**Kick-off: steering servo for 1/10 drift cars**

A hobby brand that sells online wants a low-profile digital servo for drift racers. These drivers correct the steering constantly and send a servo back if it feels slack, strips its teeth in a crash or arrives off centre. We expect 20,000 a year.

**What it must do**
- At 6 V: 0.8 N m at stall and 60° in 0.08 s. Hold 1 kg on a 20 mm horn without a time limit, and bear 40 N sideways at the horn.
- Steer 60° each way, and stop mechanically within 100° of centre.
- Have no more than 0.6° of free play at the horn.
- Run on 4.8 to 7.4 V through a three-way JR-pattern plug, whose contacts carry 3 A. Centre on a 1.5 ms pulse, at up to 333 Hz.

**What it must fit**
- M3 screws in rubber grommets for 4.5 mm holes, on a 49 × 10 mm pattern. The output lies on the centreline, 13 to 15 mm in from the nearer pair.
- The car's two mounts stand 41 mm apart. The lead can leave below them. The neighbouring parts leave 22 mm of width.
- At most 34 mm from the underside to the tip of the output, and 50 g with the lead.
- Standard horns: 25-tooth spline, 5.9 mm across, with an M3 screw.

**What it must live through**
- Tyre dust, grit and damp air. Immersion isn't required.
- The post, in a padded envelope, with a 1 m drop.
- Our returns bench: gears and electronics must change with screwdrivers and no soldering.

Our shop moulds plastic, rubber and metal powder, die-casts, stamps, turns, mills, grinds and cuts gears, and builds circuit boards. Outside firms do heat treatment, plating, springs, magnets, motors and standard parts.

## Design

**A narrow window for the ratio**

I start with the motor, because speed and torque pull the gearing in opposite directions. 60° in 0.08 s is 750°/s, or 125 rpm. A coreless motor 15 mm across turns 31,000 rpm free on 6 V and gives 5.7 mN m at 3.1 A. The plug carries 3 A, and on 7.4 V the 1.9 Ω winding would draw 7.4 / 1.9 = 3.9 A, so the controller has to limit the current. I set 2.7 A, which leaves about 4.9 mN m.

The speed allows a ratio of at most 31,000 / 125 = 248. If old grease pulls the train down to 70% efficiency, the torque needs at least 0.8 / (0.0049 × 0.7) = 233. I choose 241.6, between the two.

Three stages would each need about 6.2:1. With 11 teeth on the last pinion that is a 68-tooth wheel, 34 mm across at module 0.5, in a case that may be 22 mm wide. Four stages fit: 9:52 and 11:48 at module 0.3, 10:34 at 0.4 and 11:31 at 0.5. The teeth grow as the torque does.

**Folding the train over the motor**

Laid out in a row, the four centre distances add up to 9.1 + 8.8 + 8.8 + 10.6 = 37.3 mm. With half a motor and half an output wheel at the ends that is 53 mm, and the mounts leave 41. So the train goes back and forth. Gears 1 and 3 turn separately on one pin in the middle, with a nylon washer between them, and gear 2 has its own pin over the motor.

That pin is only 0.3 mm off the motor's axis, just where the motor pinion comes up. A hood moulded on the deck covers the pinion and carries the pin, and wheel 2 is a cup that runs round the hood. The hood is open toward gear 1, which slides in sideways before its pin is pressed home. The whole stack of gears is 8.2 mm high.

The motor stands upright and takes 11.7 mm under its front face, tags included. Lying down it would take 15, which brings the servo to 33.8 mm against a limit of 34, and it would need an angled first stage as well. Upright, the spline ends at 30.5 mm.

**Teeth that survive a kerb**

The first stage carries little: 4.9 mN m at a radius of 1.34 mm is 3.7 N, so both its gears are brass. Their flank pressure and wear still have to be worked out. The other three stages are 16MnCr5, case-hardened to 60 HRC. I estimate flank pressures up to 1480 MPa at 0.8 N m, against about 1500 that such a case bears for life. In fresh grease, at 80% efficiency, the servo stalls at 0.95 N m and they reach about 1600. That is over the figure for life, though under the 2400 borne at rest. Before release I have to work out how often corrections load the teeth so far; if it is too often, the faces must be wider. An endurance run and a crash test must confirm the teeth.

Every pinion is shifted outward far enough to escape undercut, and the wheels are shifted inward to suit. Each compound gear is a pinion hobbed over its full length, with one end turned down and pressed into a hole broached to the same teeth. Wheel and pinion can then both be hobbed, and the teeth themselves carry the torque across the joint.

**Keeping the centres**

Free play decides how the case is made. The last mesh has 0.02 mm of backlash. I expect a mould to hold about 0.09 mm between seats, and that error shifts backlash by 2 × tan 20° × 0.09 = 0.066 mm, so the gears would bind or rattle. The seats for bearings, pins and bushes are therefore cut after moulding. Eight small pads that locate the top case on the middle case are cut in the same set-up as the seats of their half, as are the lands they meet.

The case has three pieces: a top with the ears, a middle with the deck, and a bottom cover. At 20,000 a year they earn moulds. An aluminium case would shed heat better. At the same sizes, though, my estimate of 11 g for the case becomes about 19 g, and takes the servo from 42 g to the 50 g limit. I use PBT-GF30, which doesn't swell in damp air as nylon would.

**The output**

The shaft is metal injection moulded in 42CrMo4, so its fine spline, the flats for the wheel and the tang for the sensor come from one mould. Then it is tapped, and its journals are ground. The output wheel is a separate piece pressed on the flats, because teeth moulded with the shaft wouldn't hold 0.02 mm of backlash. At the spline's root, round the M3 thread, stall torque gives 800 × 2.55 / 58.5 = 35 MPa.

Two ball bearings stand 11.45 mm apart with the mesh about midway. At stall the mesh pushes with 110 N, and the horn adds 40 N, 4.3 mm above the upper bearing. If both act the same way, the upper bearing carries 57 + 55 = 112 N of its 220 N static rating. If they oppose each other, the lower one carries 53 + 15 = 68 N of 180 N. Plain bushes would carry this, but their running clearance adds to the play.

A 2 mm pin hangs under the output wheel at a radius of 5.3 mm and meets a block on the deck 90° either side of centre. At stall it presses with 800 / 5.3 = 151 N on 4 mm², or about 38 MPa. The blocks are hollowed to the pin's shape to give that area. The same push reaches the lower bearing as 151 × 8.65 / 11.45 = 114 N. With the mesh and 40 N on the horn added, that bearing can carry about 160 N of its 180 N, and the upper one about 135 N. In fresh grease, at 0.95 N m, the lower one would reach about 185 N. Past 65° either side of centre the controller must therefore limit the current to 2.2 A, which would give 0.95 × 2.2 / 2.7 = 0.77 N m and keep that bearing under 160 N.

**Sensing and wiring**

A hollow-shaft potentiometer sits under the deck, pushed onto the shaft's tang. The tang is 2.04 mm thick and the plastic slot 2.0, so the feedback has no play. A magnet and a sensor chip wouldn't wear, but the chip would have to be held true to the shaft. With the potentiometer the board can lie on ledges with 0.2 mm of play, pressed up by a foam pad that also keeps it still in the post. The potentiometer's track will wear, so its maker's rated life has to be set against constant steering corrections before we order it.

Motor and potentiometer plug into sockets that face the bottom cover. The lead is soldered to the board before assembly, and board and lead are exchanged as one unit. The lead leaves through a rubber grommet trapped at the lower seam.

**Building and opening it**

The lower bearing, gear 1 and the two pins go into the middle case first. The motor comes from below and is screwed to the deck. Gear 2, the washer, the output and gear 3 follow from above, in that order, because wheel 3 lies over the output wheel. The top case goes on with its bearing and bushes. Then the servo is turned over for the potentiometer, board, grommet and cover. Four 2 × 20 mm screws run from the cover through the middle case into the top. They form their own threads in plastic, so the bench should start them by hand in the old thread.

**Against the brief**

- Stall torque, 0.8 N m at 6 V: 0.0049 × 241.6 × 0.7 = 0.83 N m with old grease. That is only 4% over, on an assumed efficiency and without the hot winding's extra resistance, so it isn't shown. The train's efficiency and the hot stall current have to be measured. Winding, bridge and lead need 5.7 V to pass 2.7 A, so on 4.8 V with old grease it drops to about 0.7 N m.
- 60° in 0.08 s: 0.078 s from the motor's free speed, with no allowance for drag in the train or for getting up to speed. The 0.002 s left can't cover both, so I count this as missed. Before release the motor needs a faster winding, with the stall and holding currents raised to keep both torques. The plug's 3 A allows at most 0.83 / 0.8 × 3 / 2.7 = 1.15 times the speed, or 0.068 s, and the 0.012 s then left may still be too short for drag and getting up to speed. Which winding reaches 60° in 0.08 s within those 3 A, if any does, has to be worked out from the rotor's inertia and the train's measured drag. To be tested, and the tightest figure here.
- 1 kg on 20 mm: this takes 0.2 N m. After a second at stall the controller folds back to 0.75 A, which gives 0.23 N m and heats the winding with 0.75² × 1.9 = 1.1 W. The torque is met by calculation; the steady temperature is to be tested.
- 40 N at the horn: met on the bearings' static ratings, at 0.8 N m and against a stop. There the full current in fresh grease puts about 185 N on the lower bearing against its 180 N, a miss until the controller has the 2.2 A limit past 65°. That lies outside the 60° of steering and brings the load under 160 N.
- Travel: met, with stops at 90° against 100°. A full-speed hit on a stop is to be tested.
- Free play: 0.24° from the teeth, 0.22° from gears on their pins and 0.04° from the journals, in all 0.50° at nominal centres. The seats' position tolerance of 0.025 mm can open the last mesh by 2 × tan 20° × 0.025 = 0.018 mm, or 0.13°. That makes 0.63° against 0.6°, a miss at worst, so the seats or the pinions' bores must be held closer. To be measured on first parts.
- Supply, plug and pulse: the 2.7 A limit holds on any supply. Centring on 1.5 ms and response at 333 Hz are to be tested.
- Mounting and output: met. The holes are on 49 × 10 mm, and the output is 13.6 mm in from the nearer pair, between 13 and 15.
- Room: met. The body is 40.4 × 19.8 mm in a space of 41 × 22, and the height 30.5 mm against 34. The grommet stands 1.9 mm out of the end wall, below the mounts.
- Mass: 42 g estimated against 50 g, to be weighed.
- Horns: met, with 25 teeth, 5.9 mm across and an M3 thread.
- Dust and damp: to be tested. The upper bearing is sealed and the seams have lips, but the upper lip is interrupted for 6 mm on each side to let wheel 1 pass.
- The post: the drop is to be tested. I would look first at the end wall beside the output wheel, which is hollowed to about 0.8 mm.
- Repair with screwdrivers: met, for gear 1 only with a spare middle case, as its pressed-in pin would have to be pulled first. We stock the bench with middle cases that have gear 1, both pins and the lower bearing already fitted, to change as one unit; each such repair uses up a sound case half and bearing. The other gears, the motor, the potentiometer and the board with its lead come out with screwdrivers and without soldering.

The model doesn't yet include the faster winding with its raised currents, the 2.2 A limit past 65°, or the closer tolerance on the seats or the pinions' bores.

design.py (build123d, millimetres) builds the pieces and their assembly, and ends with product, the parts list, where each made piece names the folder of its shop programs. Its other words: bodies: what moves as one, the first standing still; joins: how the copies of a body hold; joints: a tree, each at 0 in the pose drawn; stops: copies that meet at the end of a range; couples: gears, screws, belts and cables; cables: drawn only; order: each copy with the way it comes from, and how far; show: about six seconds of the product at work; stands: false if it is held, hung or bolted down; mounted: what a wall, door or bench holds; part_of: the larger machine; yearly: how many are made in a year; spec: the ratings, loads, sizes and flows of such a product; drives: what moves each axis; tools: tool points with their payload; tolerances: datums, sizes and fits that matter, by piece. Part 1 of 2:

FILE: design.py
"""Low-profile digital steering servo for 1/10 drift cars: coreless motor, four spur stages, potentiometer feedback."""

from collections import namedtuple
from math import acos, cos, pi, radians, sin, tan

from build123d import *


UP = (Align.CENTER, Align.CENTER, Align.MIN)
DOWN = (Align.CENTER, Align.CENTER, Align.MAX)

# ---- Case, outside. The three case pieces share the product's frame.
CASE_L, CASE_W, CORNER_R = 40.4, 19.8, 1.5
SEAM_LOW, SEAM_HIGH, SEAM_BREAK = 4.0, 15.0, 0.12
DRAFT = 0.5
EAR_Z, EAR_T, EAR_SPAN, EAR_TIP_W, EAR_R = 17.5, 2.5, 54.0, 18.8, 1.5
MOUNT_X, MOUNT_Y, MOUNT_D, THROAT = 49.0, 10.0, 4.5, 2.5  # standard servo bay, M3 screws in grommets
EAR_RIB_SPAN, EAR_RIB_W, EAR_RIB_H, EAR_ROOT_R = 48.6, 1.2, 0.9, 0.5
SHOULDER_R, EDGE_R, PEAK_R, BOSS_ROOT_R, THROAT_R = 0.8, 0.3, 8.0, 0.6, 0.2
SHOULDER_MOTOR_END, SHOULDER_PEAK, SHOULDER_OUTPUT_END = 23.8, 25.6, 22.9  # heights of the sloping shoulder
PLATEAU_Z, PLATEAU_FROM, PLATEAU_TO, PLATEAU_W, PLATEAU_R, PLATEAU_LEAN = 26.3, -14.1, 8.6, 17.6, 3.0, 20
BOSS_R, BOSS_LEAN = 6.9, 15
RING_D, RING_H, SHAFT_HOLE = 10.2, 0.2, 6.3
LABEL_X, LABEL_L, LABEL_W, LABEL_R, LABEL_T = -3.6, 15.6, 11.0, 1.1, 0.2
FRAME_GAP, FRAME_W = 0.15, 0.95
RELIEF, RELIEF_H, FOOT_R = 4.2, 0.9, 0.4  # corner reliefs for the screw heads

# ---- Case, inside
TOP_WALL, ROOF, MIDDLE_WALL, DECK, FLOOR, RIB = 1.05, 1.2, 1.2, 1.3, 1.0, 1.0
LIP_T, LIP_H, LIP_PLAY, REBATE_WALL, INSIDE_R = 0.8, 0.8, 0.05, 0.8, 0.3
SCREW_X, SCREW_Y, COLUMN_R = 18.1, 7.9, 2.0
SCREW_D, SCREW_HEAD_D, SCREW_HEAD_H, SCREW_CLEAR, SCREW_PILOT, SCREW_PITCH = 2.0, 3.5, 0.9, 2.2, 1.65, 0.6  # JCIS class 3 pan head
CASE_SCREW_L, CASE_PILOT_DEPTH = 20.0, 7.3
DECK_TOP = 14.0
DECK_Z = DECK_TOP - DECK
GEAR_ROOM = 0.3  # between a gear and a wall
# Eight pads on the middle case's lip bear on eight lands in the top case's mouth
# Those of each half are cut in one set-up with its seats: the mould holds 0.09 between seats, and the backlash bears 0.03
SIDE_PAD_X, SIDE_PAD_L, END_PAD_Y, END_PAD_L, REGISTER_PLAY, UPPER_LIP_PLAY = 11.0, 6.0, 3.6, 2.0, 0.01, 0.12
LAND_H, LAND_RIB, PAD_LEAD = LIP_H + 0.1, 0.1, 0.1  # a land is the cut foot of a low rib that runs up the wall

# ---- Gear train, 241.6 : 1
Gear = namedtuple("Gear", "module teeth shift tip thinned")
PRESSURE_ANGLE = 20


def involute(angle):
    return tan(angle) - angle


def stage(module, teeth, tips, centres, shift, backlash):
    """A pinion with full teeth, and its wheel: shifted to suit the centres, and thinned by the whole backlash."""
    pressure = radians(PRESSURE_ANGLE)
    working = acos(module * sum(teeth) / 2 * cos(pressure) / centres)
    both = sum(teeth) * (involute(working) - involute(pressure)) / (2 * tan(pressure))
    return Gear(module, teeth[0], shift, tips[0], 0.0), Gear(module, teeth[1], both - shift, tips[1], backlash)


def root_d(gear):
    return gear.module * (gear.teeth - 2.5 + 2 * gear.shift)


# Contact ratios 1.37, 1.46, 1.41 and 1.40; 1.23 or more with all tolerances and play taken up.
# Free play at the spline: teeth 0.24, gears on their pins 0.22, journals 0.04, in all 0.50 deg.
# Flanks at 0.8 N m: 1100, 1480 and 1450 MPa in the three steel stages, whose 60 HRC case bears 1500 for life and 2400 at rest.
MOTOR_CENTRES, IDLER_CENTRES, OUTPUT_CENTRES = 9.1, 8.8, 10.6
MOTOR_PINION, WHEEL_1 = stage(0.3, (9, 52), (3.56, 15.8), MOTOR_CENTRES, 0.5, 0.05)
PINION_1, WHEEL_2 = stage(0.3, (11, 48), (4.15, 14.64), IDLER_CENTRES, 0.42, 0.03)
PINION_2, WHEEL_3 = stage(0.4, (10, 34), (5.12, 14.06), IDLER_CENTRES, 0.42, 0.02)
PINION_3, OUTPUT_WHEEL = stage(0.5, (11, 31), (6.9, 16.3), OUTPUT_CENTRES, 0.4, 0.02)
OUTPUT_X = 10.9
MIDDLE_X = OUTPUT_X - OUTPUT_CENTRES
GEAR_2_X, MOTOR_X = MIDDLE_X - IDLER_CENTRES, MIDDLE_X - MOTOR_CENTRES
# ISO 8734 dowels, 2 m6: pressed lightly into the middle case, and a push fit without play in the H7 bushes of the top case
PIN_D, PIN_SEAT, PIN_BOSS_D, MIDDLE_PIN_L, SHORT_PIN_L = 2.0, 1.99, 4.2, 14.0, 8.0
MIDDLE_PIN_Z, SHORT_PIN_Z, PIN_RELIEF_Z = 10.9, 16.5, 25.4
BUSH_D, BUSH_SEAT, BUSH_L, BUSH_PROUD, BUSH_BOSS_D = 3.03, 3.0, 2.0, 0.2, 4.8
WASHER_BORE, WASHER_D, WASHER_T = 2.1, 3.0, 0.2  # between pinions 1 and 3
END_PLAY, WHEEL_GAP, LEAD_IN, BUSH_EDGE = 0.2, 0.5, 0.3, 0.15  # wheels that overlap stay 0.3 apart with the end play taken up

# A compound gear is a pinion whose turned-down teeth are pressed into the broached hole of its wheel
# The press closes the pinion's bore, and most in the two thin-walled pinions, which are reamed wider for it
Stack = namedtuple("Stack", "pinion wheel length stub_d stub_l face bore")
GEAR_1 = Stack(PINION_1, WHEEL_1, 2.8, 3.7, 1.0, 0.9, 2.02)
GEAR_2 = Stack(PINION_2, WHEEL_2, 3.9, 4.4, 1.6, 1.0, 2.02)
GEAR_3 = Stack(PINION_3, WHEEL_3, 5.2, 5.9, 1.8, 1.7, 2.015)
STUB_FIT, FLANK_FIT, STUB_SINK = 0.02, 0.01, 140  # tight on tips and flanks; the angle of the hole's lead-in
STUB_PROUD = 0.1  # a stub stands out of its wheel, so that only the pinion's smooth end runs on the thrust face
WHEEL_1_Z = DECK_TOP + GEAR_ROOM
GEAR_1_Z = WHEEL_1_Z - STUB_PROUD
WHEEL_2_Z = WHEEL_1_Z + GEAR_1.face + WHEEL_GAP
GEAR_3_Z = GEAR_1_Z + GEAR_1.length + WASHER_T
GEAR_TOP = GEAR_3_Z + GEAR_3.length
GEAR_2_Z = GEAR_TOP - GEAR_2.length
TOP_BUSH_Z = GEAR_TOP + END_PLAY
CUP_D, CUP_BORE = 9.6, 8.0  # wheel 2 is a cup over the hood
CUP_H, CUP_DEPTH = GEAR_2_Z + GEAR_2.stub_l - WHEEL_2_Z, GEAR_2_Z + STUB_PROUD - WHEEL_2_Z

# ---- Output shaft: 25-tooth servo spline of 5.9 with an M3 horn screw
SPLINE_TEETH, SPLINE_D, SPLINE_ROOT, SPLINE_LAND, SPLINE_DRAFT = 25, 5.9, 5.1, 0.14, 0.25
SPLINE_TOP, SPLINE_L, SPLINE_CHAMFER = 30.5, 3.8, 0.5
HORN_SINK, HORN_BORE, HORN_BORE_L = 4.2, 3.1, 1.2
HORN_THREAD, HORN_PITCH, HORN_THREAD_L, HORN_DRILL, HORN_DRILL_L = 3.0, 0.5, 6.0, 2.5, 7.2  # depths
SHAFT_Z, COLLAR_D, NECK_D, SHAFT_PLAY = 8.3, 6.5, 4.6, 0.15
OUTPUT_Z, OUTPUT_FACE, WHEEL_SEAT_D, WHEEL_FLATS, WHEEL_FIT = GEAR_3_Z, 3.0, 5.6, 4.8, 0.03  # the wheel is pressed on two flats
TANG_D, TANG_T, TANG_L = 3.8, 2.04, 2.7  # drives the potentiometer
Bearing = namedtuple("Bearing", "bore outside width z")
UPPER = Bearing(6.0, 10.0, 3.0, 22.7)  # MR106-2RS, C0 220 N
LOWER = Bearing(4.0, 9.0, 2.5, DECK_TOP - 2.5)  # 618/4, C0 180 N
RACE, RING_SHOULDER, RING_RELIEF = 0.6, 0.6, 0.1
BEARING_PRESS, JOURNAL_PLAY = 0.03, 0.005  # the outer rings are pressed into the case; the journals are a sliding fit
# The stop pin hangs under the wheel and beds into a hollow in one of two blocks on the deck: 4 mm2, 40 MPa at stall
STOP_R, STOP_D, STOP_L, TRAVEL = 5.3, 2.0, 6.0, 90
STOP_Z = OUTPUT_Z + OUTPUT_FACE - STOP_L
BLOCK_FROM, BLOCK_Y, BLOCK_WRAP = 6.2, 4.6, 0.4

# ---- Motor and its hood
MOTOR_D, MOTOR_L, MOTOR_Z, MOTOR_EDGE, MOTOR_PLAY = 15.0, 11.0, 13.0, 0.7, 0.1
NOSE_D, NOSE_H, NOSE_PLAY, MOTOR_SHAFT, MOTOR_PINION_BORE = 5.0, 0.8, 0.02, 1.2, 1.15
MOTOR_PINION_Z, MOTOR_PINION_L = 13.95, 1.5
MOTOR_SCREW_Y, MOTOR_SCREW_D, MOTOR_SCREW_L, MOTOR_TAP_L = 5.3, 1.6, 3.0, 2.6
MOTOR_TAG_X, MOTOR_TAG_Y, TAG_H = -2.5, 5.0, 0.7
POCKET_DEPTH, POCKET_GAP = 4.5, 7.2
HOOD_D, HOOD_FRONT, HOOD_ROOF_Z = 6.8, 1.0, WHEEL_2_Z
SLIDE_IN = 1.4  # gear 1 is lowered so far from its place, and slid under the hood

# ---- Potentiometer, board, pad, grommet and wires
POT_W, POT_H, POT_Z, POT_EAR_Z, POT_EAR_T, POT_SCREW_Y, POT_SCREW_L = 9.4, 3.0, 10.5, 9.5, 1.0, 6.8, 5.0
POT_BUSH_D, POT_BUSH_H, POT_ROTOR_D, POT_SLOT_L, POT_SLOT_W, POT_TAG_PITCH, POT_TAG_L = 7.6, 0.7, 5.6, 4.0, 2.0, 2.0, 0.8
BOARD_Z, BOARD_T, BOARD_FROM, BOARD_TO, BOARD_PLAY = 4.9, 1.0, -0.9, 17.4, 0.2
LEDGE_XS, LEDGE = (3.0, 14.2), 0.8
LEAD_PADS, LEAD_HOLE = [(14.8, y) for y in (-2.2, 0, 2.2)], 0.9  # ground, plus, signal
SOCKET_X, MOTOR_SOCKET_Y, POT_SOCKET_Y, SOCKET_PITCH, SOCKET_MOUTH, SOCKET_H = 2.6, -5.9, 4.4, 1.2, 2.5, 1.55  # Molex Pico-EZmate, under the board
PAD_X, PAD_L, PAD_W, PAD_R, PAD_T, PAD_Z = 7.7, 4.0, 14.0, 1.0, 3.0, 2.85  # free thickness: the board squeezes it by 32%
LEAD_D, MOTOR_WIRE_D, POT_WIRE_D, LEAD_Z = 1.2, 0.7, 0.6, 3.4
NOTCH_W, NOTCH_H, GROMMET_SQUEEZE, FLANGE, FLANGE_T, NOSE_L = 5.6, 2.8, 0.15, 0.6, 0.9, 1.0

# ---- Plug: JR pattern, three sockets at 2.54 for 0.64 square pins
PLUG_L, PLUG_W, PLUG_T, PLUG_PITCH, PLUG_STEP, PLUG_REAR_W = 13.8, 7.6, 2.4, 2.54, 8.9, 8.4
WINDOW_FROM, WINDOW_TO, FINGER_TO, FINGER_W, CONTACT_W = 5.2, 6.5, 10.1, 1.4, 1.5
PLUG_AT, PLUG_TURN = (-50.8, 21.9, 0), -6.3

SCREW_PLACES = [(sx * SCREW_X, sy * SCREW_Y) for sx in (-1, 1) for sy in (-1, 1)]
POT_SCREW_PLACES = [(OUTPUT_X, side * POT_SCREW_Y) for side in (-1, 1)]
MOTOR_SCREW_PLACES = [(MOTOR_X, side * MOTOR_SCREW_Y) for side in (-1, 1)]
COVER_WALL = REBATE_WALL + LIP_PLAY + LIP_T


def level(z):
    return Plane.XY.offset(z)


def drafted(plan, height, angle=DRAFT):
    """A level sketch extruded up (or down, by a negative height), its sides leaning in by the draft angle."""
    solids = []
    for face in plan.faces():
        way = (0, 0, 1 if height > 0 else -1)
        with BuildPart() as prism:
            extrude(face, amount=abs(height), dir=way)
            draft([f for f in prism.faces() if f.bounding_box().size.Z > 0.01], Plane(face.center(), z_dir=way), angle)
        solids.append(prism.part)
    return solids


def hollow(plan, height, angle=DRAFT):
    """The core that makes a room from a level sketch: drafted, and rounded at its far end."""
    with BuildPart() as core:
        add(drafted(plan, height, angle))
        fillet(core.edges().group_by(Axis.Z)[-1 if height > 0 else 0], INSIDE_R)
    return core.part


def room(wall, column_r, z):
    """The inside of the case at height z: within its walls, clear of the four screw columns."""
    with BuildSketch(level(z)) as plan:
        Rectangle(CASE_L - 2 * wall, CASE_W - 2 * wall)
        with GridLocations(2 * (SCREW_X + 3), 2 * (SCREW_Y + 3), 2, 2):
            RectangleRounded(2 * (3 + column_r), 2 * (3 + column_r), column_r, mode=Mode.SUBTRACT)
        if wall <= MIDDLE_WALL:
            fillet([v for v in plan.vertices() if abs(v.X) > CASE_L / 2 - wall - 0.01 or abs(v.Y) > CASE_W / 2 - wall - 0.01], 0.4)
    return plan.sketch


def over_shoulder(lower=0.0):
    """Side view of all that lies above the sloping shoulder."""
    with BuildSketch(Plane.XZ) as side:
        with Locations((0, -lower)):
            Polygon((-CASE_L / 2, SHOULDER_MOTOR_END), (OUTPUT_X, SHOULDER_PEAK), (CASE_L / 2, SHOULDER_OUTPUT_END),
                    (CASE_L / 2, SPLINE_TOP), (-CASE_L / 2, SPLINE_TOP), align=None)
        fillet(side.vertices().sort_by(Axis.X)[2], PEAK_R)
    return side.sketch


def plateau(z, inset=0.0):
    """Plan of the label plateau at height z."""
    grow = (PLATEAU_Z - z) * tan(radians(PLATEAU_LEAN)) - inset
    with BuildSketch(level(z)) as plan:
        with Locations(((PLATEAU_FROM + PLATEAU_TO) / 2, 0)):
            Rectangle(PLATEAU_TO - PLATEAU_FROM + 2 * grow, PLATEAU_W + 2 * grow)
        fillet(plan.vertices().group_by(Axis.X)[0], PLATEAU_R + grow)
    return plan.sketch


def notch(x, grow=0.0):
    """The grommet's notch in the output end wall. It is widest at the seam."""
    half, low, high, lean = NOTCH_W / 2 + grow, LEAD_Z - NOTCH_H / 2 - grow, LEAD_Z + NOTCH_H / 2 + grow, tan(radians(4))
    side = [(half - (SEAM_LOW - low) * lean, low), (half, SEAM_LOW), (half - (high - SEAM_LOW) * lean, high)]
    with BuildSketch(Plane.YZ.offset(x)) as section:
        Polygon(*side, *[(-y, z) for y, z in reversed(side)], align=None)
    return section.sketch


def toothed(gear):
    """Involute teeth, the first on +x."""
    pressure, pitch_r = radians(PRESSURE_ANGLE), gear.module * gear.teeth / 2
    base_r, root_r, tip_r = pitch_r * cos(pressure), root_d(gear) / 2, gear.tip / 2
    thickness = gear.module * (pi / 2 + 2 * gear.shift * tan(pressure)) - gear.thinned

    def flank(r, side, tooth=0):
        roll = acos(min(base_r / r, 1))
        turn = 2 * pi * tooth / gear.teeth + side * (thickness / (2 * pitch_r) + involute(pressure) - involute(roll))
        return r * cos(turn), r * sin(turn)

    fillet_r = root_r + gear.module / 4  # the root is rounded below the mate's tip
    start_r = base_r if base_r - fillet_r > 0.04 else fillet_r
    with BuildLine() as one_pitch:
        for side in (-1, 1):
            Spline([flank(start_r + (tip_r - start_r) * k / 4, side) for k in range(5)])
            if start_r > fillet_r:
                Line(flank(fillet_r, side), flank(start_r, side))
        RadiusArc(flank(tip_r, -1), flank(tip_r, 1), -tip_r)
        ThreePointArc(flank(fillet_r, 1), flank(root_r, 0, 0.5), flank(fillet_r, -1, 1))
    with BuildSketch() as teeth:
        make_face([edge.rotate(Axis.Z, 360 * k / gear.teeth) for k in range(gear.teeth) for edge in one_pitch.edges()])
    return teeth.sketch


def half_section(points):
    """A turned outline of (radius, height) points, to revolve about z."""
    with BuildSketch(Plane.XZ) as section:
        Polygon(*points, align=None)
    return section.sketch


def bore_section(d, low, high, lead=LEAD_IN / 2):
    """A through bore, chamfered at both mouths."""
    r = d / 2
    return half_section([(0, low), (r + lead, low), (r, low + lead), (r, high - lead), (r + lead, high), (0, high)])


def flatted(d, flats, z):
    """A round section with two flats along x."""
    with BuildSketch(level(z)) as section:
        Circle(d / 2)
        Rectangle(2 * d, flats, mode=Mode.INTERSECT)
    return section.sketch


def seat(d, mouth, floor, lead=LEAD_IN):
    """A flat-bottomed seat about z, with a lead-in at its mouth."""
    r, way = d / 2, 1 if floor > mouth else -1
    with BuildPart() as hole:
        revolve(half_section([(0, mouth), (r + lead / 2, mouth), (r, mouth + way * lead), (r, floor), (0, floor)]))
    return hole.part


def register(inner, outer, z=SEAM_HIGH):
    """Plan of the eight places where the halves bear on each other, from so far to so far outside the top case's mouth."""
    with BuildSketch(level(z)) as places:
        with GridLocations(2 * SIDE_PAD_X, CASE_W - 2 * TOP_WALL + inner + outer, 2, 2):
            Rectangle(SIDE_PAD_L, outer - inner)
        with GridLocations(CASE_L - 2 * TOP_WALL + inner + outer, 2 * END_PAD_Y, 2, 2):
            Rectangle(outer - inner, END_PAD_L)
    return places.sketch


def register_pads(stock=0.0):
    """The pads on the middle case's lip, each with a lead-in."""
    lead = PAD_LEAD + stock
    with BuildPart() as pads:
        extrude(register(-LIP_T / 2, stock - REGISTER_PLAY), amount=LIP_H)
        for axis in (Axis.X, Axis.Y):
            for side in (0, -1):
                for face in pads.faces().filter_by(axis).group_by(axis)[side]:
                    chamfer(face.edges().sort_by(Axis.Z)[-1], lead * LEAD_IN / PAD_LEAD, lead, reference=face)
    return pads.part


# Seats that are sized after moulding: x, diameter, mouth, floor
TOP_SEATS = [(OUTPUT_X, UPPER.outside - BEARING_PRESS, UPPER.z, UPPER.z + UPPER.width),
             *[(x, BUSH_SEAT, TOP_BUSH_Z + BUSH_PROUD, TOP_BUSH_Z + BUSH_L) for x in (MIDDLE_X, GEAR_2_X)]]
DECK_SEATS = [(OUTPUT_X, LOWER.outside - BEARING_PRESS, DECK_TOP, LOWER.z), (MIDDLE_X, PIN_SEAT, GEAR_1_Z, MIDDLE_PIN_Z), (GEAR_2_X, PIN_SEAT, GEAR_2_Z, SHORT_PIN_Z)]


def make_top_case():
    ear_top, roof_z = EAR_Z + EAR_T, PLATEAU_Z - ROOF
    foot_z = SHOULDER_OUTPUT_END  # where the boss starts, inside the shoulder
    with BuildPart() as crown:
        with BuildSketch(level(foot_z), mode=Mode.PRIVATE) as plan:
            boss_r = BOSS_R + (PLATEAU_Z - foot_z) * tan(radians(BOSS_LEAN))
            with Locations((OUTPUT_X - 3, 0)):
                SlotCenterToCenter(6, 2 * boss_r)
        add(drafted(plan.sketch, PLATEAU_Z - foot_z, BOSS_LEAN))
        add(drafted(plateau(SHOULDER_MOTOR_END), PLATEAU_Z - SHOULDER_MOTOR_END, PLATEAU_LEAN))
        fillet(crown.edges().group_by(Axis.Z)[-1], EDGE_R)
    with BuildPart() as inside:
        add(drafted(room(TOP_WALL, COLUMN_R, SEAM_HIGH), roof_z - SEAM_HIGH))
        add(drafted(register(-LAND_RIB, LIP_T / 2, SEAM_HIGH + LAND_H), roof_z - SEAM_HIGH, -DRAFT), mode=Mode.SUBTRACT)
        with Locations((OUTPUT_X, 0, SEAM_HIGH)):  # the end wall is hollowed round the output wheel
            wheel_r = OUTPUT_WHEEL.tip / 2 + GEAR_ROOM
            Cone(wheel_r + 0.06, wheel_r, OUTPUT_Z + OUTPUT_FACE + WHEEL_GAP - SEAM_HIGH, align=UP)
        extrude(over_shoulder(ROOF), amount=CASE_W, both=True, mode=Mode.SUBTRACT)
        add(hollow(plateau(foot_z, ROOF + 0.2), roof_z - foot_z, PLATEAU_LEAN))
        with Locations((OUTPUT_X, 0, UPPER.z)):
            Cylinder(UPPER.outside / 2 + ROOF, 4, align=UP, mode=Mode.SUBTRACT)
        with Locations((GEAR_2_X, 0, TOP_BUSH_Z + BUSH_PROUD), (MIDDLE_X, 0, TOP_BUSH_Z + BUSH_PROUD)):
            Cylinder(BUSH_BOSS_D / 2, 3, align=UP, mode=Mode.SUBTRACT)
    with BuildPart() as case:
        with BuildSketch(level(EAR_Z), mode=Mode.PRIVATE) as plan:
            RectangleRounded(CASE_L, CASE_W, SHOULDER_R)
        add(drafted(plan.sketch, PLATEAU_Z - EAR_Z))
        extrude(over_shoulder(), amount=CASE_W, both=True, mode=Mode.SUBTRACT)
        fillet([e for e in case.edges() if e.bounding_box().min.Z > ear_top], EDGE_R)
        add(crown.part)
        fillet([e for e in case.edges(Select.NEW) if e.bounding_box().max.X > PLATEAU_TO + 2], BOSS_ROOT_R)
        with BuildSketch(level(EAR_Z), mode=Mode.PRIVATE) as ears:
            root = CASE_L / 2 - SHOULDER_R
            Polygon((root, -CASE_W / 2), (EAR_SPAN / 2, -EAR_TIP_W / 2), (EAR_SPAN / 2, EAR_TIP_W / 2), (root, CASE_W / 2), align=None)
            fillet(ears.vertices().group_by(Axis.X)[-1], EAR_R)
            with Locations(*[(MOUNT_X / 2, side * MOUNT_Y / 2) for side in (-1, 1)]):
                Circle(MOUNT_D / 2, mode=Mode.SUBTRACT)
                Rectangle(MOUNT_D, THROAT, align=(Align.MIN, Align.CENTER), mode=Mode.SUBTRACT)
            fillet(ears.vertices().group_by(Axis.X)[-1].filter_by_position(Axis.Y, -MOUNT_Y / 2 - THROAT / 2 - 0.1, MOUNT_Y / 2 + THROAT / 2 + 0.1), THROAT_R)
            mirror(about=Plane.YZ)
        add(drafted(ears.sketch, EAR_T))
        with BuildSketch(level(ear_top), mode=Mode.PRIVATE) as plan:
            RectangleRounded(EAR_RIB_SPAN, EAR_RIB_W, EAR_ROOT_R)
        add(hollow(plan.sketch, EAR_RIB_H, 5))
        roots = case.edges().filter_by(Axis.Y).filter_by_position(Axis.Z, ear_top - 0.01, ear_top + 0.01)
        fillet(roots.filter_by_position(Axis.X, -CASE_L / 2, CASE_L / 2), EAR_ROOT_R)
        with BuildSketch(level(SEAM_HIGH)):
            RectangleRounded(CASE_L, CASE_W, CORNER_R)
        extrude(amount=EAR_Z - SEAM_HIGH)
        chamfer(case.edges().group_by(Axis.Z)[0], SEAM_BREAK)
        with BuildSketch(level(PLATEAU_Z)):  # label frame and shaft ring
            with Locations((LABEL_X, 0)):
                out = FRAME_GAP + FRAME_W
                RectangleRounded(LABEL_L + 2 * out, LABEL_W + 2 * out, LABEL_R + out)
                RectangleRounded(LABEL_L + 2 * FRAME_GAP, LABEL_W + 2 * FRAME_GAP, LABEL_R + FRAME_GAP, mode=Mode.SUBTRACT)
            with Locations((OUTPUT_X, 0)):
                Circle(RING_D / 2)
        extrude(amount=RING_H)
        add(inside.part, mode=Mode.SUBTRACT)
        for x, d, mouth, floor in TOP_SEATS:
            with Locations((x, 0, 0)):
                add(seat(d, mouth, floor), mode=Mode.SUBTRACT)
        with Locations((OUTPUT_X, 0, UPPER.z)):  # only the outer ring meets the roof
            Cylinder(UPPER.outside / 2 - RING_SHOULDER, UPPER.width + RING_RELIEF, align=UP, mode=Mode.SUBTRACT)
            Cylinder(SHAFT_HOLE / 2, 5, align=UP, mode=Mode.SUBTRACT)
        with Locations((GEAR_2_X, 0, TOP_BUSH_Z), (MIDDLE_X, 0, TOP_BUSH_Z)):
            Cylinder(PIN_D / 2 + 0.1, PIN_RELIEF_Z - TOP_BUSH_Z, align=UP, mode=Mode.SUBTRACT)
        with Locations(*[(x, y, SEAM_HIGH) for x, y in SCREW_PLACES]):
            Cylinder(SCREW_PILOT / 2, CASE_PILOT_DEPTH, align=UP, mode=Mode.SUBTRACT)
            Cone(SCREW_CLEAR / 2, SCREW_PILOT / 2, LEAD_IN, align=UP, mode=Mode.SUBTRACT)
    return case.part


def hood_window():
    """The way for the motor's nose and pinion, up through the deck and under the hood's roof."""
    r = (NOSE_D + NOSE_PLAY) / 2
    with BuildPart() as way:
        revolve(half_section([(0, MOTOR_Z), (r + LEAD_IN / 2, MOTOR_Z), (r, MOTOR_Z + LEAD_IN), (r, DECK_TOP), (r - 0.1, HOOD_ROOF_Z), (0, HOOD_ROOF_Z)]))
    return way.part


def wheel_1_way(z):
    """The room that wheel 1 takes as it runs, and as it is slid in."""
    with BuildSketch(level(z)) as way:
        with Locations((MIDDLE_X + (SLIDE_IN - 0.2) / 2, 0)):
            SlotCenterToCenter(SLIDE_IN - 0.2, WHEEL_1.tip + 2 * GEAR_ROOM)
    return way.sketch


def stop_blocks():
    """Plan of the two end stops, which grow out of the side walls."""
    face, wall = OUTPUT_X - STOP_D / 2, CASE_W / 2 - TOP_WALL - UPPER_LIP_PLAY - LIP_T / 2
    with BuildSketch(level(DECK_TOP)) as blocks:
        Polygon((BLOCK_FROM, BLOCK_Y), (face + BLOCK_WRAP, BLOCK_Y), (face + BLOCK_WRAP, STOP_R + 0.9), (face, STOP_R + 1.4), (face, wall), (BLOCK_FROM, wall), align=None)
        with Locations((OUTPUT_X, STOP_R)):
            Circle(STOP_D / 2, mode=Mode.SUBTRACT)
        mirror(about=Plane.XZ)
        add(wheel_1_way(0), mode=Mode.SUBTRACT)
    return blocks.sketch


def make_middle_case():
    pocket_r, inner_y, ledge_z = (MOTOR_D + MOTOR_PLAY) / 2, CASE_W / 2 - MIDDLE_WALL, BOARD_Z + BOARD_T
    lip_wall, lip_column = TOP_WALL + UPPER_LIP_PLAY, COLUMN_R + UPPER_LIP_PLAY
    with BuildPart() as pocket:
        face, mouth = pocket_r - MOTOR_EDGE + 0.1, DECK_Z - POCKET_DEPTH
        revolve(half_section([(0, mouth), (pocket_r + LEAD_IN, mouth), (pocket_r, mouth + 2 * LEAD_IN), (pocket_r, MOTOR_Z - MOTOR_EDGE + 0.1), (face, MOTOR_Z), (0, MOTOR_Z)]))
    with BuildPart() as case:
        with BuildSketch(level(SEAM_LOW), mode=Mode.PRIVATE) as plan:
            RectangleRounded(CASE_L, CASE_W, CORNER_R)
        add(drafted(plan.sketch, SEAM_HIGH - SEAM_LOW))
        chamfer(case.edges().group_by(Axis.Z)[-1], SEAM_BREAK / 2)
        extrude(room(REBATE_WALL, COLUMN_R - 0.1, SEAM_LOW), amount=BOARD_Z - SEAM_LOW, mode=Mode.SUBTRACT)
        add(hollow(room(MIDDLE_WALL, COLUMN_R, BOARD_Z), DECK_Z - BOARD_Z), mode=Mode.SUBTRACT)
        extrude(notch(CASE_L / 2 - 2), amount=3, mode=Mode.SUBTRACT)

        # Over the deck, which is sunk below the seam: lip, register pads, end stops, hood and pin bosses
        extrude(room(lip_wall, lip_column, SEAM_HIGH), amount=LIP_H)
        add(register_pads())
        extrude(room(lip_wall + LIP_T, lip_column + LIP_T, DECK_TOP), amount=3, mode=Mode.SUBTRACT)
        extrude(wheel_1_way(DECK_TOP), amount=3, mode=Mode.SUBTRACT)
        with Locations((MIDDLE_X + SLIDE_IN / 2, 0, SEAM_HIGH)):  # the lip stops beside wheel 1
            Box(6, CASE_W, LIP_H, align=UP, mode=Mode.SUBTRACT)
        extrude(stop_blocks(), amount=OUTPUT_Z - GEAR_ROOM - DECK_TOP)
        with BuildSketch(level(DECK_TOP), mode=Mode.PRIVATE) as plan:  # hood over the motor pinion
            with Locations((MOTOR_X, 0)):
                Circle(HOOD_D / 2)
            split(bisect_by=Plane.YZ.offset(MOTOR_X + HOOD_FRONT), keep=Keep.BOTTOM)
        add(drafted(plan.sketch, GEAR_2_Z - WHEEL_GAP - DECK_TOP))
        with Locations((GEAR_2_X, 0, HOOD_ROOF_Z)):
            Cylinder(PIN_BOSS_D / 2 - 0.1, GEAR_2_Z - HOOD_ROOF_Z, align=UP)
        with Locations((MIDDLE_X, 0, GEAR_1_Z)):
            Cylinder(PIN_BOSS_D / 2, GEAR_1_Z - MIDDLE_PIN_Z + FLOOR, align=DOWN)

        # Under the deck: motor pocket, bearing boss, potentiometer bosses and board ledges
        with BuildSketch(level(DECK_Z), mode=Mode.PRIVATE) as plan:
            with Locations((MOTOR_X, 0)):
                Circle(pocket_r + RIB)
                Rectangle(POCKET_GAP + 2 * RIB, 2 * inner_y + 0.4)
                Circle(pocket_r, mode=Mode.SUBTRACT)
                Rectangle(POCKET_GAP, CASE_W, mode=Mode.SUBTRACT)
        add(drafted(plan.sketch, -POCKET_DEPTH))
        with Locations((MOTOR_X, 0, DECK_Z)):
            Cylinder(pocket_r + 0.2, DECK_Z - MOTOR_Z + MOTOR_EDGE - 0.2, align=DOWN)
            Box(POCKET_GAP + RIB, 2 * inner_y, DECK_Z - MOTOR_Z + MOTOR_EDGE - 0.2, align=DOWN)
        with Locations((OUTPUT_X, 0, DECK_Z)):
            Cylinder(LOWER.outside / 2 + MIDDLE_WALL, DECK_Z - POT_Z - 0.1, align=DOWN)
        with BuildSketch(level(DECK_Z), mode=Mode.PRIVATE) as plan:
            with Locations(*[(OUTPUT_X, side * (inner_y - 1)) for side in (-1, 1)]):
                SlotCenterToCenter(2 * (inner_y - 1 - POT_SCREW_Y), 2 * COLUMN_R, rotation=90)
            Rectangle(CASE_L, 2 * inner_y + 0.4, mode=Mode.INTERSECT)
        add(drafted(plan.sketch, POT_EAR_Z - DECK_Z))
        with BuildSketch(level(DECK_Z), mode=Mode.PRIVATE) as plan:
            with Locations(*[(x, side * inner_y) for x in LEDGE_XS for side in (-1, 1)]):
                Rectangle(RIB, 2 * (LEDGE + 0.1))
        add(drafted(plan.sketch, ledge_z - DECK_Z))
        with BuildSketch(level(DECK_Z), mode=Mode.PRIVATE) as plan:  # these stop the board short of the motor
            with Locations(*[(BOARD_FROM - BOARD_PLAY - RIB / 2, side * inner_y) for side in (-1, 1)]):
                Rectangle(RIB, 2 * (LEDGE + 0.1))
        add(drafted(plan.sketch, BOARD_Z - DECK_Z))

        # Seats and holes
        with Locations((MOTOR_X, 0, 0)):
            add([pocket.part, hood_window()], mode=Mode.SUBTRACT)
        for x, d, mouth, floor in DECK_SEATS:
            with Locations((x, 0, 0)):
                add(seat(d, mouth, floor), mode=Mode.SUBTRACT)
        with Locations((OUTPUT_X, 0, 0)):  # takes the potentiometer's pilot, loosely enough for the tang to centre it
            add(seat(LOWER.outside - 2 * RING_SHOULDER, POT_Z + 0.1, LOWER.z), mode=Mode.SUBTRACT)
        for place in POT_SCREW_PLACES:
            with Locations(place):
                add(seat(SCREW_PILOT, POT_EAR_Z, DECK_TOP), mode=Mode.SUBTRACT)
        with Locations(*[(x, y, DECK_TOP) for x, y in MOTOR_SCREW_PLACES]):
            Hole(MOTOR_SCREW_D / 2 + 0.1, depth=DECK_TOP - MOTOR_Z)
        with Locations(*[(x, y, SEAM_LOW) for x, y in SCREW_PLACES]):
            Cone(SCREW_CLEAR / 2 + 0.1, SCREW_CLEAR / 2, SEAM_HIGH - SEAM_LOW, align=UP, mode=Mode.SUBTRACT)
    return case.part


def make_bottom_cover():
    with BuildPart() as cover:
        with BuildSketch(level(SEAM_LOW), mode=Mode.PRIVATE) as plan:
            RectangleRounded(CASE_L, CASE_W, CORNER_R)
        add(drafted(plan.sketch, -SEAM_LOW, 2 * DRAFT))
        fillet(cover.edges().group_by(Axis.Z)[0], FOOT_R)
        chamfer(cover.edges().group_by(Axis.Z)[-1], SEAM_BREAK)
        with BuildSketch(mode=Mode.PRIVATE) as plan:
            with GridLocations(CASE_L, CASE_W, 2, 2):
                RectangleRounded(2 * RELIEF, 2 * RELIEF, COLUMN_R)
        add(drafted(plan.sketch, RELIEF_H, 3), mode=Mode.SUBTRACT)
        extrude(room(REBATE_WALL + LIP_PLAY, COLUMN_R, SEAM_LOW), amount=LIP_H - 0.1)
        add(hollow(room(COVER_WALL, COLUMN_R + LIP_T + 0.1, SEAM_LOW + LIP_H), FLOOR - SEAM_LOW - LIP_H), mode=Mode.SUBTRACT)
        with BuildSketch(level(FLOOR), mode=Mode.PRIVATE) as ribs:  # these carry the foam pad
            with Locations((PAD_X, 0)):
                with GridLocations(PAD_L - 2 * LIP_T, 1, 2, 1):
                    Rectangle(LIP_T + 0.1, PAD_W)
        add(drafted(ribs.sketch, PAD_Z - FLOOR))
        extrude(notch(CASE_L / 2 - 2), amount=3, mode=Mode.SUBTRACT)
        with Locations((CASE_L / 2, 0, SEAM_LOW)):  # the lip stops short of the grommet
            Box(5, NOTCH_W + 2 * FLANGE, LIP_H, align=UP, mode=Mode.SUBTRACT)
        with Locations(*[(x, y, RELIEF_H) for x, y in SCREW_PLACES]):
            Cylinder(SCREW_CLEAR / 2, SEAM_LOW, align=UP, mode=Mode.SUBTRACT)
    return cover.part


def make_label():
    with BuildPart() as label:
        with BuildSketch():
            RectangleRounded(LABEL_L, LABEL_W, LABEL_R)
        extrude(amount=LABEL_T)
    return label.part


def serration(z):
    """The horn spline's section at height z."""
    corners = []
    for k in range(2 * SPLINE_TEETH):
        r = (SPLINE_ROOT if k % 2 else SPLINE_D) / 2
        turns = [pi * k / SPLINE_TEETH + side * SPLINE_LAND / (2 * r) for side in (-1, 1)]
        corners += [(r * cos(turn), r * sin(turn)) for turn in turns]
    with BuildSketch(level(z)) as section:
        Polygon(*corners, align=None)
    return section.sketch


def make_output_shaft():
    """Its z is the product's. The plain upper journal runs on through the case's hole, up to the flutes."""
    tang, lower, neck, wheel, collar, upper, spline = (d / 2 for d in (TANG_D, LOWER.bore - JOURNAL_PLAY, NECK_D, WHEEL_SEAT_D, COLLAR_D, UPPER.bore - JOURNAL_PLAY, SPLINE_D))
    wheel_top, collar_top, foot, top = OUTPUT_Z + OUTPUT_FACE, UPPER.z - SHAFT_PLAY, SPLINE_TOP - SPLINE_L, SPLINE_TOP
    thread, drill, bore = HORN_THREAD / 2, HORN_DRILL / 2, HORN_BORE / 2
    with BuildPart() as shaft:
        revolve(half_section([(0, SHAFT_Z), (tang - LEAD_IN, SHAFT_Z), (tang, SHAFT_Z + LEAD_IN), (tang, SHAFT_Z + TANG_L), (lower, SHAFT_Z + TANG_L + LEAD_IN), (lower, DECK_TOP),
                              (neck, DECK_TOP), (neck, OUTPUT_Z - 2 * LEAD_IN), (wheel, OUTPUT_Z + LEAD_IN), (wheel, wheel_top), (collar, wheel_top), (collar, collar_top),
                              (upper, collar_top), (upper, foot - LEAD_IN), (spline + 0.02, foot), (0, foot)]))
        add(drafted(serration(foot), SPLINE_L, SPLINE_DRAFT))
        revolve(half_section([(spline - SPLINE_CHAMFER, top), (spline + 1, top - SPLINE_CHAMFER - 1), (spline + 1, top)]), mode=Mode.SUBTRACT)
        for flats, end in ((WHEEL_FLATS, OUTPUT_Z + OUTPUT_FACE), (TANG_T, SHAFT_Z + TANG_L)):
            with Locations(*[(0, side * (flats + COLLAR_D) / 2, end) for side in (-1, 1)]):
                Box(COLLAR_D, COLLAR_D, end - SHAFT_Z, align=DOWN, mode=Mode.SUBTRACT)
        with BuildSketch(Plane.YZ):  # the tang's lead-in
            Polygon((TANG_T / 2 - LEAD_IN, SHAFT_Z), (TANG_T / 2, SHAFT_Z), (TANG_T / 2, SHAFT_Z + LEAD_IN), align=None)
            mirror(about=Plane.YZ)
        extrude(amount=TANG_D, both=True, mode=Mode.SUBTRACT)
        revolve(half_section([(0, top - HORN_DRILL_L - drill / tan(radians(59))), (drill, top - HORN_DRILL_L), (drill, top - HORN_THREAD_L), (thread, top - HORN_THREAD_L),
                              (thread, top - HORN_BORE_L), (bore, top - HORN_BORE_L), (bore, top - HORN_SINK / 2 + bore), (HORN_SINK / 2, top), (0, top)]), mode=Mode.SUBTRACT)
    return shaft.part


def countersink(d, z, angle):
    """A hole's lead-in, from a face at height z downward."""
    return half_section([(0, z), (d / 2, z), (0, z - d / 2 / tan(radians(angle / 2)))])


def wheel_hole():
    return flatted(WHEEL_SEAT_D - WHEEL_FIT, WHEEL_FLATS - WHEEL_FIT / 2, 0)


def make_output_gear():
    with BuildPart() as gear:
        extrude(toothed(OUTPUT_WHEEL), amount=OUTPUT_FACE)
        extrude(wheel_hole(), amount=OUTPUT_FACE, mode=Mode.SUBTRACT)
        revolve(countersink(WHEEL_SEAT_D + LEAD_IN, OUTPUT_FACE, 90), mode=Mode.SUBTRACT)
        with Locations((STOP_R, 0, OUTPUT_FACE)):
            CounterSinkHole(STOP_D / 2, STOP_D / 2 + LEAD_IN / 2, counter_sink_angle=90)
    return gear.part


def pinion(stack):
    """A case-hardened pinion with its stub on z = 0. It runs in grease on its pin."""
    # The bore is too small to grind: it is reamed before hardening; each is tried with a plug gauge once its wheel is on, and lapped if tight
    with BuildPart() as part:
        extrude(toothed(stack.pinion), amount=stack.length)
        stub = stack.stub_d / 2
        revolve(half_section([(stub - LEAD_IN / 2, 0), (stub, LEAD_IN), (stub, stack.stub_l), (2 * stub, stack.stub_l), (2 * stub, 0)]), mode=Mode.SUBTRACT)
        revolve(bore_section(stack.bore, 0, stack.length), mode=Mode.SUBTRACT)
    return part.part


def stub_hole(stack):
    return toothed(stack.pinion._replace(tip=stack.stub_d - STUB_FIT, thinned=FLANK_FIT))


def flat_wheel(stack):
    """The pinion goes in from above."""
    with BuildPart() as wheel:
        extrude(toothed(stack.wheel), amount=stack.face)
        extrude(stub_hole(stack), amount=stack.face, mode=Mode.SUBTRACT)
        revolve(countersink(stack.stub_d + 0.1, stack.face, STUB_SINK), mode=Mode.SUBTRACT)
    return wheel.part


def make_pinion_1():
    return pinion(GEAR_1)


def make_pinion_2():
    return pinion(GEAR_2)


def make_pinion_3():
    return pinion(GEAR_3)


def make_wheel_1():
    return flat_wheel(GEAR_1)


def make_wheel_2():
    with BuildPart() as wheel:
        extrude(toothed(WHEEL_2), amount=GEAR_2.face)
        Cylinder(CUP_D / 2, CUP_H, align=UP)
        Cylinder(CUP_BORE / 2, CUP_DEPTH, align=UP, mode=Mode.SUBTRACT)
        extrude(stub_hole(GEAR_2), amount=CUP_H, mode=Mode.SUBTRACT)
        revolve(countersink(GEAR_2.stub_d + 0.1, CUP_H, STUB_SINK), mode=Mode.SUBTRACT)
    return wheel.part


def make_wheel_3():
    return flat_wheel(GEAR_3)


def make_motor_pinion():
    with BuildPart() as part:
        extrude(toothed(MOTOR_PINION), amount=MOTOR_PINION_L)
        add(seat(MOTOR_PINION_BORE, 0, MOTOR_PINION_L, LEAD_IN / 2), mode=Mode.SUBTRACT)
    return part.part


def board_outline():
    with BuildSketch() as outline:
        with Locations(((BOARD_FROM + BOARD_TO) / 2, 0)):
            Rectangle(BOARD_TO - BOARD_FROM, CASE_W - 2 * (MIDDLE_WALL + BOARD_PLAY))
        with GridLocations(2 * (SCREW_X + 3), 2 * (SCREW_Y + 3), 2, 2):
            RectangleRounded(2 * (3 + COLUMN_R + BOARD_PLAY), 2 * (3 + COLUMN_R + BOARD_PLAY), COLUMN_R + BOARD_PLAY, mode=Mode.SUBTRACT)
        chamfer(outline.vertices().group_by(Axis.Y)[0] + outline.vertices().group_by(Axis.Y)[-1], 0.3)
    return outline.sketch


def make_control_board():
    with BuildPart() as board:
        extrude(board_outline(), amount=BOARD_T)
        with Locations(*LEAD_PADS):
            Hole(LEAD_HOLE / 2)
    return board.part


def make_foam_pad():
    with BuildPart() as pad:
        with BuildSketch():
            RectangleRounded(PAD_L, PAD_W, PAD_R)
        extrude(amount=PAD_T)
    return pad.part


GROMMET_FROM, GROMMET_TO = CASE_L / 2 - COVER_WALL - 0.05 - FLANGE_T, CASE_L / 2 + FLANGE_T + NOSE_L


def lead_way(x):
    with BuildSketch(Plane.YZ.offset(x)) as way:
        with Locations((0, LEAD_Z)):
            RectangleRounded(3 * LEAD_D + 0.1, LEAD_D + 0.05, LEAD_D / 2)
    return way.sketch


def make_grommet():
    with BuildPart() as grommet:
        extrude(notch(GROMMET_FROM, GROMMET_SQUEEZE), amount=GROMMET_TO - GROMMET_FROM)
        for x in (GROMMET_FROM, CASE_L / 2):
            extrude(notch(x, FLANGE), amount=FLANGE_T)
        extrude(lead_way(GROMMET_FROM), amount=GROMMET_TO - GROMMET_FROM, mode=Mode.SUBTRACT)
    return grommet.part


# ---- Bought parts


def make_motor_can():
    """Front face on z = 0, with a pilot nose and two tapped holes; two solder tags at the rear."""
    with BuildPart() as can:
        Cylinder(MOTOR_D / 2, MOTOR_L, align=DOWN)
        chamfer(can.edges().group_by(Axis.Z)[-1], MOTOR_EDGE)
        fillet(can.edges().group_by(Axis.Z)[0], 0.3)
        Cylinder(NOSE_D / 2, NOSE_H, align=UP)
        with Locations((0, 0, -MOTOR_L)):
            Cylinder(NOSE_D / 2, TAG_H, align=DOWN)
            with Locations(*[(MOTOR_TAG_X, side * MOTOR_TAG_Y) for side in (-1, 1)]):
                Box(0.3, 1.4, TAG_H, align=DOWN)
        with Locations((0, 0, NOSE_H)):
            Cylinder(MOTOR_SHAFT / 2 + 0.02, MOTOR_L, align=DOWN, mode=Mode.SUBTRACT)
        with Locations(*[(0, side * MOTOR_SCREW_Y) for side in (-1, 1)]):
            Cylinder(MOTOR_SCREW_D / 2, MOTOR_TAP_L, align=DOWN, mode=Mode.SUBTRACT)
    return can.part


def make_motor_rotor():
    with BuildPart() as shaft:
        top = MOTOR_PINION_Z + MOTOR_PINION_L - MOTOR_Z
        with Locations((0, 0, top)):
            Cylinder(MOTOR_SHAFT / 2, top + MOTOR_L - NOSE_H - 0.05, align=DOWN)
        chamfer(shaft.edges().group_by(Axis.Z)[-1], LEAD_IN)
    return shaft.part


def make_potentiometer_body():
    """Front face on z = 0, with a pilot bush, two ears and three solder tags."""
    with BuildPart() as body:
        with BuildSketch():
            RectangleRounded(POT_W, POT_W, 1)
        extrude(amount=-POT_H)
        with BuildSketch(level(POT_EAR_Z - POT_Z)):
            SlotCenterToCenter(2 * POT_SCREW_Y, SCREW_HEAD_D, rotation=90)
            with GridLocations(1, 2 * POT_SCREW_Y, 1, 2):
                Circle(SCREW_CLEAR / 2, mode=Mode.SUBTRACT)
        extrude(amount=-POT_EAR_T)
        Cylinder(POT_BUSH_D / 2, POT_BUSH_H, align=UP)
        chamfer(body.edges().group_by(Axis.Z)[-1], LEAD_IN)
        with Locations(*[(-(POT_W + POT_TAG_L) / 2, k * POT_TAG_PITCH, -POT_H / 2) for k in (-1, 0, 1)]):
            Box(POT_TAG_L, 0.9, 0.3)
        Hole(POT_ROTOR_D / 2 + 0.02)
    return body.part


def make_potentiometer_shaft():
    """The hollow rotor. It shows at the rear, where it is pushed onto the tang, so that no force passes the wiper."""
    with BuildPart() as rotor:
        Cylinder(POT_ROTOR_D / 2, POT_H, align=DOWN)
        extrude(flatted(POT_SLOT_L, POT_SLOT_W, 0), amount=-POT_H, mode=Mode.SUBTRACT)
        chamfer(rotor.faces().sort_by(Axis.Z)[-1].inner_wires()[0].edges(), LEAD_IN)
    return rotor.part


def make_bush():
    with BuildPart() as bush:
        Cylinder(BUSH_D / 2, BUSH_L, align=UP)
        chamfer(bush.edges().filter_by(GeomType.CIRCLE), BUSH_EDGE)
        revolve(bore_section(PIN_D, 0, BUSH_L), mode=Mode.SUBTRACT)
    return bush.part


def make_thrust_washer():
    with BuildPart() as washer:
        Cylinder(WASHER_D / 2, WASHER_T, align=UP)
        Hole(WASHER_BORE / 2)
    return washer.part


def ring(inside, outside, width):
    with BuildPart() as part:
        Cylinder(outside / 2, width, align=UP)
        Hole(inside / 2)
        chamfer(part.edges().filter_by(GeomType.CIRCLE), 0.1)
    return part.part


def make_upper_bearing_inner():
    return ring(UPPER.bore, UPPER.bore + 2 * RACE, UPPER.width)


def make_upper_bearing_outer():
    return ring(UPPER.bore + 2 * RACE + 0.06, UPPER.outside, UPPER.width)


def make_lower_bearing_inner():
    return ring(LOWER.bore, LOWER.bore + 2 * RACE, LOWER.width)


def make_lower_bearing_outer():
    return ring(LOWER.bore + 2 * RACE + 0.06, LOWER.outside, LOWER.width)


def pin(d, length):
    with BuildPart() as part:
        Cylinder(d / 2, length, align=UP)
        chamfer(part.edges().filter_by(GeomType.CIRCLE), 0.3, 0.15)
    return part.part


def make_middle_pin():
    return pin(PIN_D, MIDDLE_PIN_L)


def make_short_pin():
    return pin(PIN_D, SHORT_PIN_L)


def make_stop_pin():
    return pin(STOP_D, STOP_L)


def pan_screw(d, length, head_d, head_h):
    """Cross-recessed pan head on z = 0, the shank toward -z."""
    with BuildPart() as screw:
        Cylinder(head_d / 2, head_h, align=UP)
        fillet(screw.edges().group_by(Axis.Z)[-1], head_h / 2)
        Cylinder(d / 2, length, align=DOWN)
        chamfer(screw.edges().group_by(Axis.Z)[0], d / 8)
        with BuildSketch(level(head_h)):
            Rectangle(head_d / 2, d / 5)
            Rectangle(d / 5, head_d / 2)
        extrude(amount=-0.7 * head_h, mode=Mode.SUBTRACT)
    return screw.part


def make_case_screw():
    return pan_screw(SCREW_D, CASE_SCREW_L, SCREW_HEAD_D, SCREW_HEAD_H)


def make_potentiometer_screw():
    return pan_screw(SCREW_D, POT_SCREW_L, SCREW_HEAD_D, SCREW_HEAD_H)


def make_motor_screw():
    return pan_screw(MOTOR_SCREW_D, MOTOR_SCREW_L, 3.2, 1.3)

def make_plug_housing():
    """Mouth on x = 0, lying on z = 0. Three latch fingers hold the contacts behind an open window."""
    ways = [(k * PLUG_PITCH, PLUG_T / 2) for k in (-1, 0, 1)]
    with BuildPart() as plug:
        Box(PLUG_L, PLUG_W, PLUG_T, align=(Align.MIN, Align.CENTER, Align.MIN))
        with Locations((PLUG_STEP, 0, 0)):
            Box(PLUG_L - PLUG_STEP, PLUG_REAR_W, PLUG_T, align=(Align.MIN, Align.CENTER, Align.MIN))
        chamfer(plug.edges().filter_by(Axis.X).group_by(Axis.Z)[0], 0.3)  # the polarising bevels
        with BuildSketch(Plane.YZ.offset(0.8)):
            with Locations(*ways):
                Rectangle(CONTACT_W, CONTACT_W)
        extrude(amount=PLUG_L, mode=Mode.SUBTRACT)
        with BuildSketch(Plane.YZ):
            with Locations(*ways):
                Rectangle(1.2, 1.2)
        extrude(amount=0.8, taper=15, mode=Mode.SUBTRACT)
        with BuildSketch(level(PLUG_T)):
            with Locations(((WINDOW_FROM + FINGER_TO) / 2, 0)):
                Rectangle(FINGER_TO - WINDOW_FROM, PLUG_REAR_W)
            with Locations(*[((WINDOW_TO + FINGER_TO) / 2, y) for y, _ in ways]):
                Rectangle(FINGER_TO - WINDOW_TO, FINGER_W, mode=Mode.SUBTRACT)
        extrude(amount=-0.7, mode=Mode.SUBTRACT)
    return plug.part


def make_plug_contact():
    """A box socket with a crimp barrel behind it, along +x from the housing's mouth."""
    with BuildPart() as contact:
        with BuildSketch(Plane.YZ.offset(0.8)):
            Rectangle(CONTACT_W, CONTACT_W)
            Rectangle(0.7, 0.7, mode=Mode.SUBTRACT)
        extrude(amount=WINDOW_TO - 0.8)
        with BuildSketch(Plane.YZ.offset(WINDOW_TO)):
            Circle(LEAD_D / 2)
        extrude(amount=PLUG_L - WINDOW_TO - 2)
    return contact.part


def meshing(left, right, right_turn=None, left_turn=None):
    """The turn at which one gear of a pair on the x axis meshes with the other."""
    if left_turn is None:
        return (180 - right.teeth * (right_turn - 180)) / left.teeth
    return 180 + (180 - left.teeth * left_turn) / right.teeth


GEAR_3_TURN = meshing(PINION_3, OUTPUT_WHEEL, right_turn=0)
GEAR_2_TURN = meshing(PINION_2, WHEEL_3, right_turn=GEAR_3_TURN)
GEAR_1_TURN = meshing(WHEEL_2, PINION_1, left_turn=GEAR_2_TURN)
MOTOR_TURN = meshing(MOTOR_PINION, WHEEL_1, right_turn=GEAR_1_TURN)
PLUG = Location(PLUG_AT, (0, 0, PLUG_TURN))


def on_axis(x, z, turn=0.0):
    return Location((x, 0, z), (0, 0, turn))


if __name__ == "__main__":
    bush, case_screw, pot_screw, motor_screw, contact = make_bush(), make_case_screw(), make_potentiometer_screw(), make_motor_screw(), make_plug_contact()
    over = Location((0, 0, 0), (180, 0, 0))
    assembly = Compound(children=[
        Location() * make_middle_case(),  # Middle case-1
        Location() * make_top_case(),  # Top case-1
        Location() * make_bottom_cover(),  # Bottom cover-1
        on_axis(LABEL_X, PLATEAU_Z) * make_label(),  # Label-1
        on_axis(OUTPUT_X, 0) * make_output_shaft(),  # Output shaft-1
        on_axis(OUTPUT_X, OUTPUT_Z) * make_output_gear(),  # Output gear-1
        on_axis(OUTPUT_X + STOP_R, STOP_Z) * make_stop_pin(),  # Stop pin-1
        on_axis(OUTPUT_X, UPPER.z) * make_upper_bearing_inner(),  # Upper bearing inner-1
        on_axis(OUTPUT_X, UPPER.z) * make_upper_bearing_outer(),  # Upper bearing outer-1
        on_axis(OUTPUT_X, LOWER.z) * make_lower_bearing_inner(),  # Lower bearing inner-1
        on_axis(OUTPUT_X, LOWER.z) * make_lower_bearing_outer(),  # Lower bearing outer-1
        on_axis(MIDDLE_X, GEAR_TOP, GEAR_3_TURN) * over * make_pinion_3(),  # Pinion 3-1
        on_axis(MIDDLE_X, GEAR_TOP - STUB_PROUD, GEAR_3_TURN) * over * make_wheel_3(),  # Wheel 3-1
        on_axis(GEAR_2_X, GEAR_2_Z, GEAR_2_TURN) * make_pinion_2(),  # Pinion 2-1
        on_axis(GEAR_2_X, WHEEL_2_Z, GEAR_2_TURN) * make_wheel_2(),  # Wheel 2-1
        on_axis(MIDDLE_X, GEAR_1_Z, GEAR_1_TURN) * make_pinion_1(),  # Pinion 1-1
        on_axis(MIDDLE_X, WHEEL_1_Z, GEAR_1_TURN) * make_wheel_1(),  # Wheel 1-1
        on_axis(MOTOR_X, MOTOR_PINION_Z, MOTOR_TURN) * make_motor_pinion(),  # Motor pinion-1
        on_axis(MIDDLE_X, MIDDLE_PIN_Z) * make_middle_pin(),  # Middle pin-1
        on_axis(GEAR_2_X, SHORT_PIN_Z) * make_short_pin(),  # Short pin-1
        on_axis(MIDDLE_X, GEAR_3_Z - WASHER_T) * make_thrust_washer(),  # Thrust washer-1
        *[on_axis(x, TOP_BUSH_Z) * bush for x in (MIDDLE_X, GEAR_2_X)],  # Bush
        on_axis(MOTOR_X, MOTOR_Z) * make_motor_can(),  # Motor can-1
        on_axis(MOTOR_X, MOTOR_Z) * make_motor_rotor(),  # Motor rotor-1
        *[Location((x, y, DECK_TOP)) * motor_screw for x, y in MOTOR_SCREW_PLACES],  # Motor screw, thread lock
        on_axis(OUTPUT_X, POT_Z) * make_potentiometer_body(),  # Potentiometer body-1
        on_axis(OUTPUT_X, POT_Z) * make_potentiometer_shaft(),  # Potentiometer shaft-1
        *[Location((x, y, POT_EAR_Z - POT_EAR_T)) * over * pot_screw for x, y in POT_SCREW_PLACES],  # Potentiometer screw
        on_axis(0, BOARD_Z) * make_control_board(),  # Control board-1
        on_axis(PAD_X, PAD_Z) * make_foam_pad(),  # Foam pad-1
        Location() * make_grommet(),  # Grommet-1
        *[Location((x, y, RELIEF_H)) * over * case_screw for x, y in SCREW_PLACES],  # Case screw
        PLUG * make_plug_housing(),  # Plug housing-1
        *[PLUG * Location((0, k * PLUG_PITCH, PLUG_T / 2)) * contact for k in (-1, 0, 1)],  # Plug contact
    ])


def lead_wire(k, finish):
    """Wire k (-1, 0, 1) of the flat lead: from its pad through the grommet, round the back of the case, to its contact."""
    x, y = LEAD_PADS[k + 1]
    side, rear, along = k * LEAD_D, PLUG * Location((PLUG_L - 2, -k * PLUG_PITCH, PLUG_T / 2)), [-cos(radians(PLUG_TURN)), -sin(radians(PLUG_TURN)), 0]
    mouth = PLUG * Location((PLUG_L, -k * PLUG_PITCH, PLUG_T / 2))
    way = [([x, y, BOARD_Z - 0.3], [1, 0, -0.8]), ([GROMMET_FROM, side, LEAD_Z], [1, 0, 0]), ([GROMMET_TO, side, LEAD_Z], [1, 0, 0]),
           ([GROMMET_TO + 5.8 - side, 6.5, 2.6], [0, 1, -0.1]), ([15, 20 - side, 0.8], [-1, 0.1, 0]), ([-8, 20.6 - side, 0.8], [-1, -0.1, 0]),
           ([-25.5, 18.7 - side, 1.2], [-1, 0, 0]), (list(mouth.position), along), (list(rear.position), along)]
    return {"d": LEAD_D, "finish": finish, "through": [["case", at, to] for at, to in way]}


def inner_wire(d, finish, way, socket_y, rise):
    """A wire that ends in its plug, in a socket under the board."""
    end = ([SOCKET_X - SOCKET_MOUTH, socket_y, BOARD_Z - SOCKET_H / 2], [1, 0, rise])
    return {"d": d, "finish": finish, "through": [["case", at, to] for at, to in (*way, end)]}


def motor_wire(side, finish):
    """From its tag under the motor's rear, with slack to lift the plug."""
    z = MOTOR_Z - MOTOR_L - 0.5
    tag = ([MOTOR_X + MOTOR_TAG_X + 0.15, side * MOTOR_TAG_Y, z], [1, 0, 0])
    bow = [([-5, 0, z], [0, -1, 0]), ([-2.8, -4.9, z + 0.2], [1, -0.6, 0.4])] if side > 0 else [([-7.5, -6.8, z], [1, -0.3, 0]), ([-4, -7, z + 0.4], [1, 0.1, 0.35])]
    return inner_wire(MOTOR_WIRE_D, finish, [tag, *bow], MOTOR_SOCKET_Y + side * SOCKET_PITCH / 2, 0.6)


def potentiometer_wire(k, finish):
    """From its tag over the board, and down round the board's edge beside the motor."""
    y = POT_SOCKET_Y + k * SOCKET_PITCH
    tag = ([OUTPUT_X - POT_W / 2 - POT_TAG_L, k * POT_TAG_PITCH, POT_Z - POT_H / 2], [-1, 0.2, 0])
    return inner_wire(POT_WIRE_D, finish, [tag, ([1, y + 0.6, 8.2], [-1, 0.5, -0.2]), ([-1.7, 5.6 + 0.8 * k, 6], [0, 0, -1])], y, 0)


def made(folder, material, finish, **more):
    return {"folder": folder, "material": material, "finish": finish, **more}


def screw_thread(length):
    return [{"male": True, "d": SCREW_D, "pitch": -SCREW_PITCH, "from": [0, 0, 0], "to": [0, 0, -length]}]
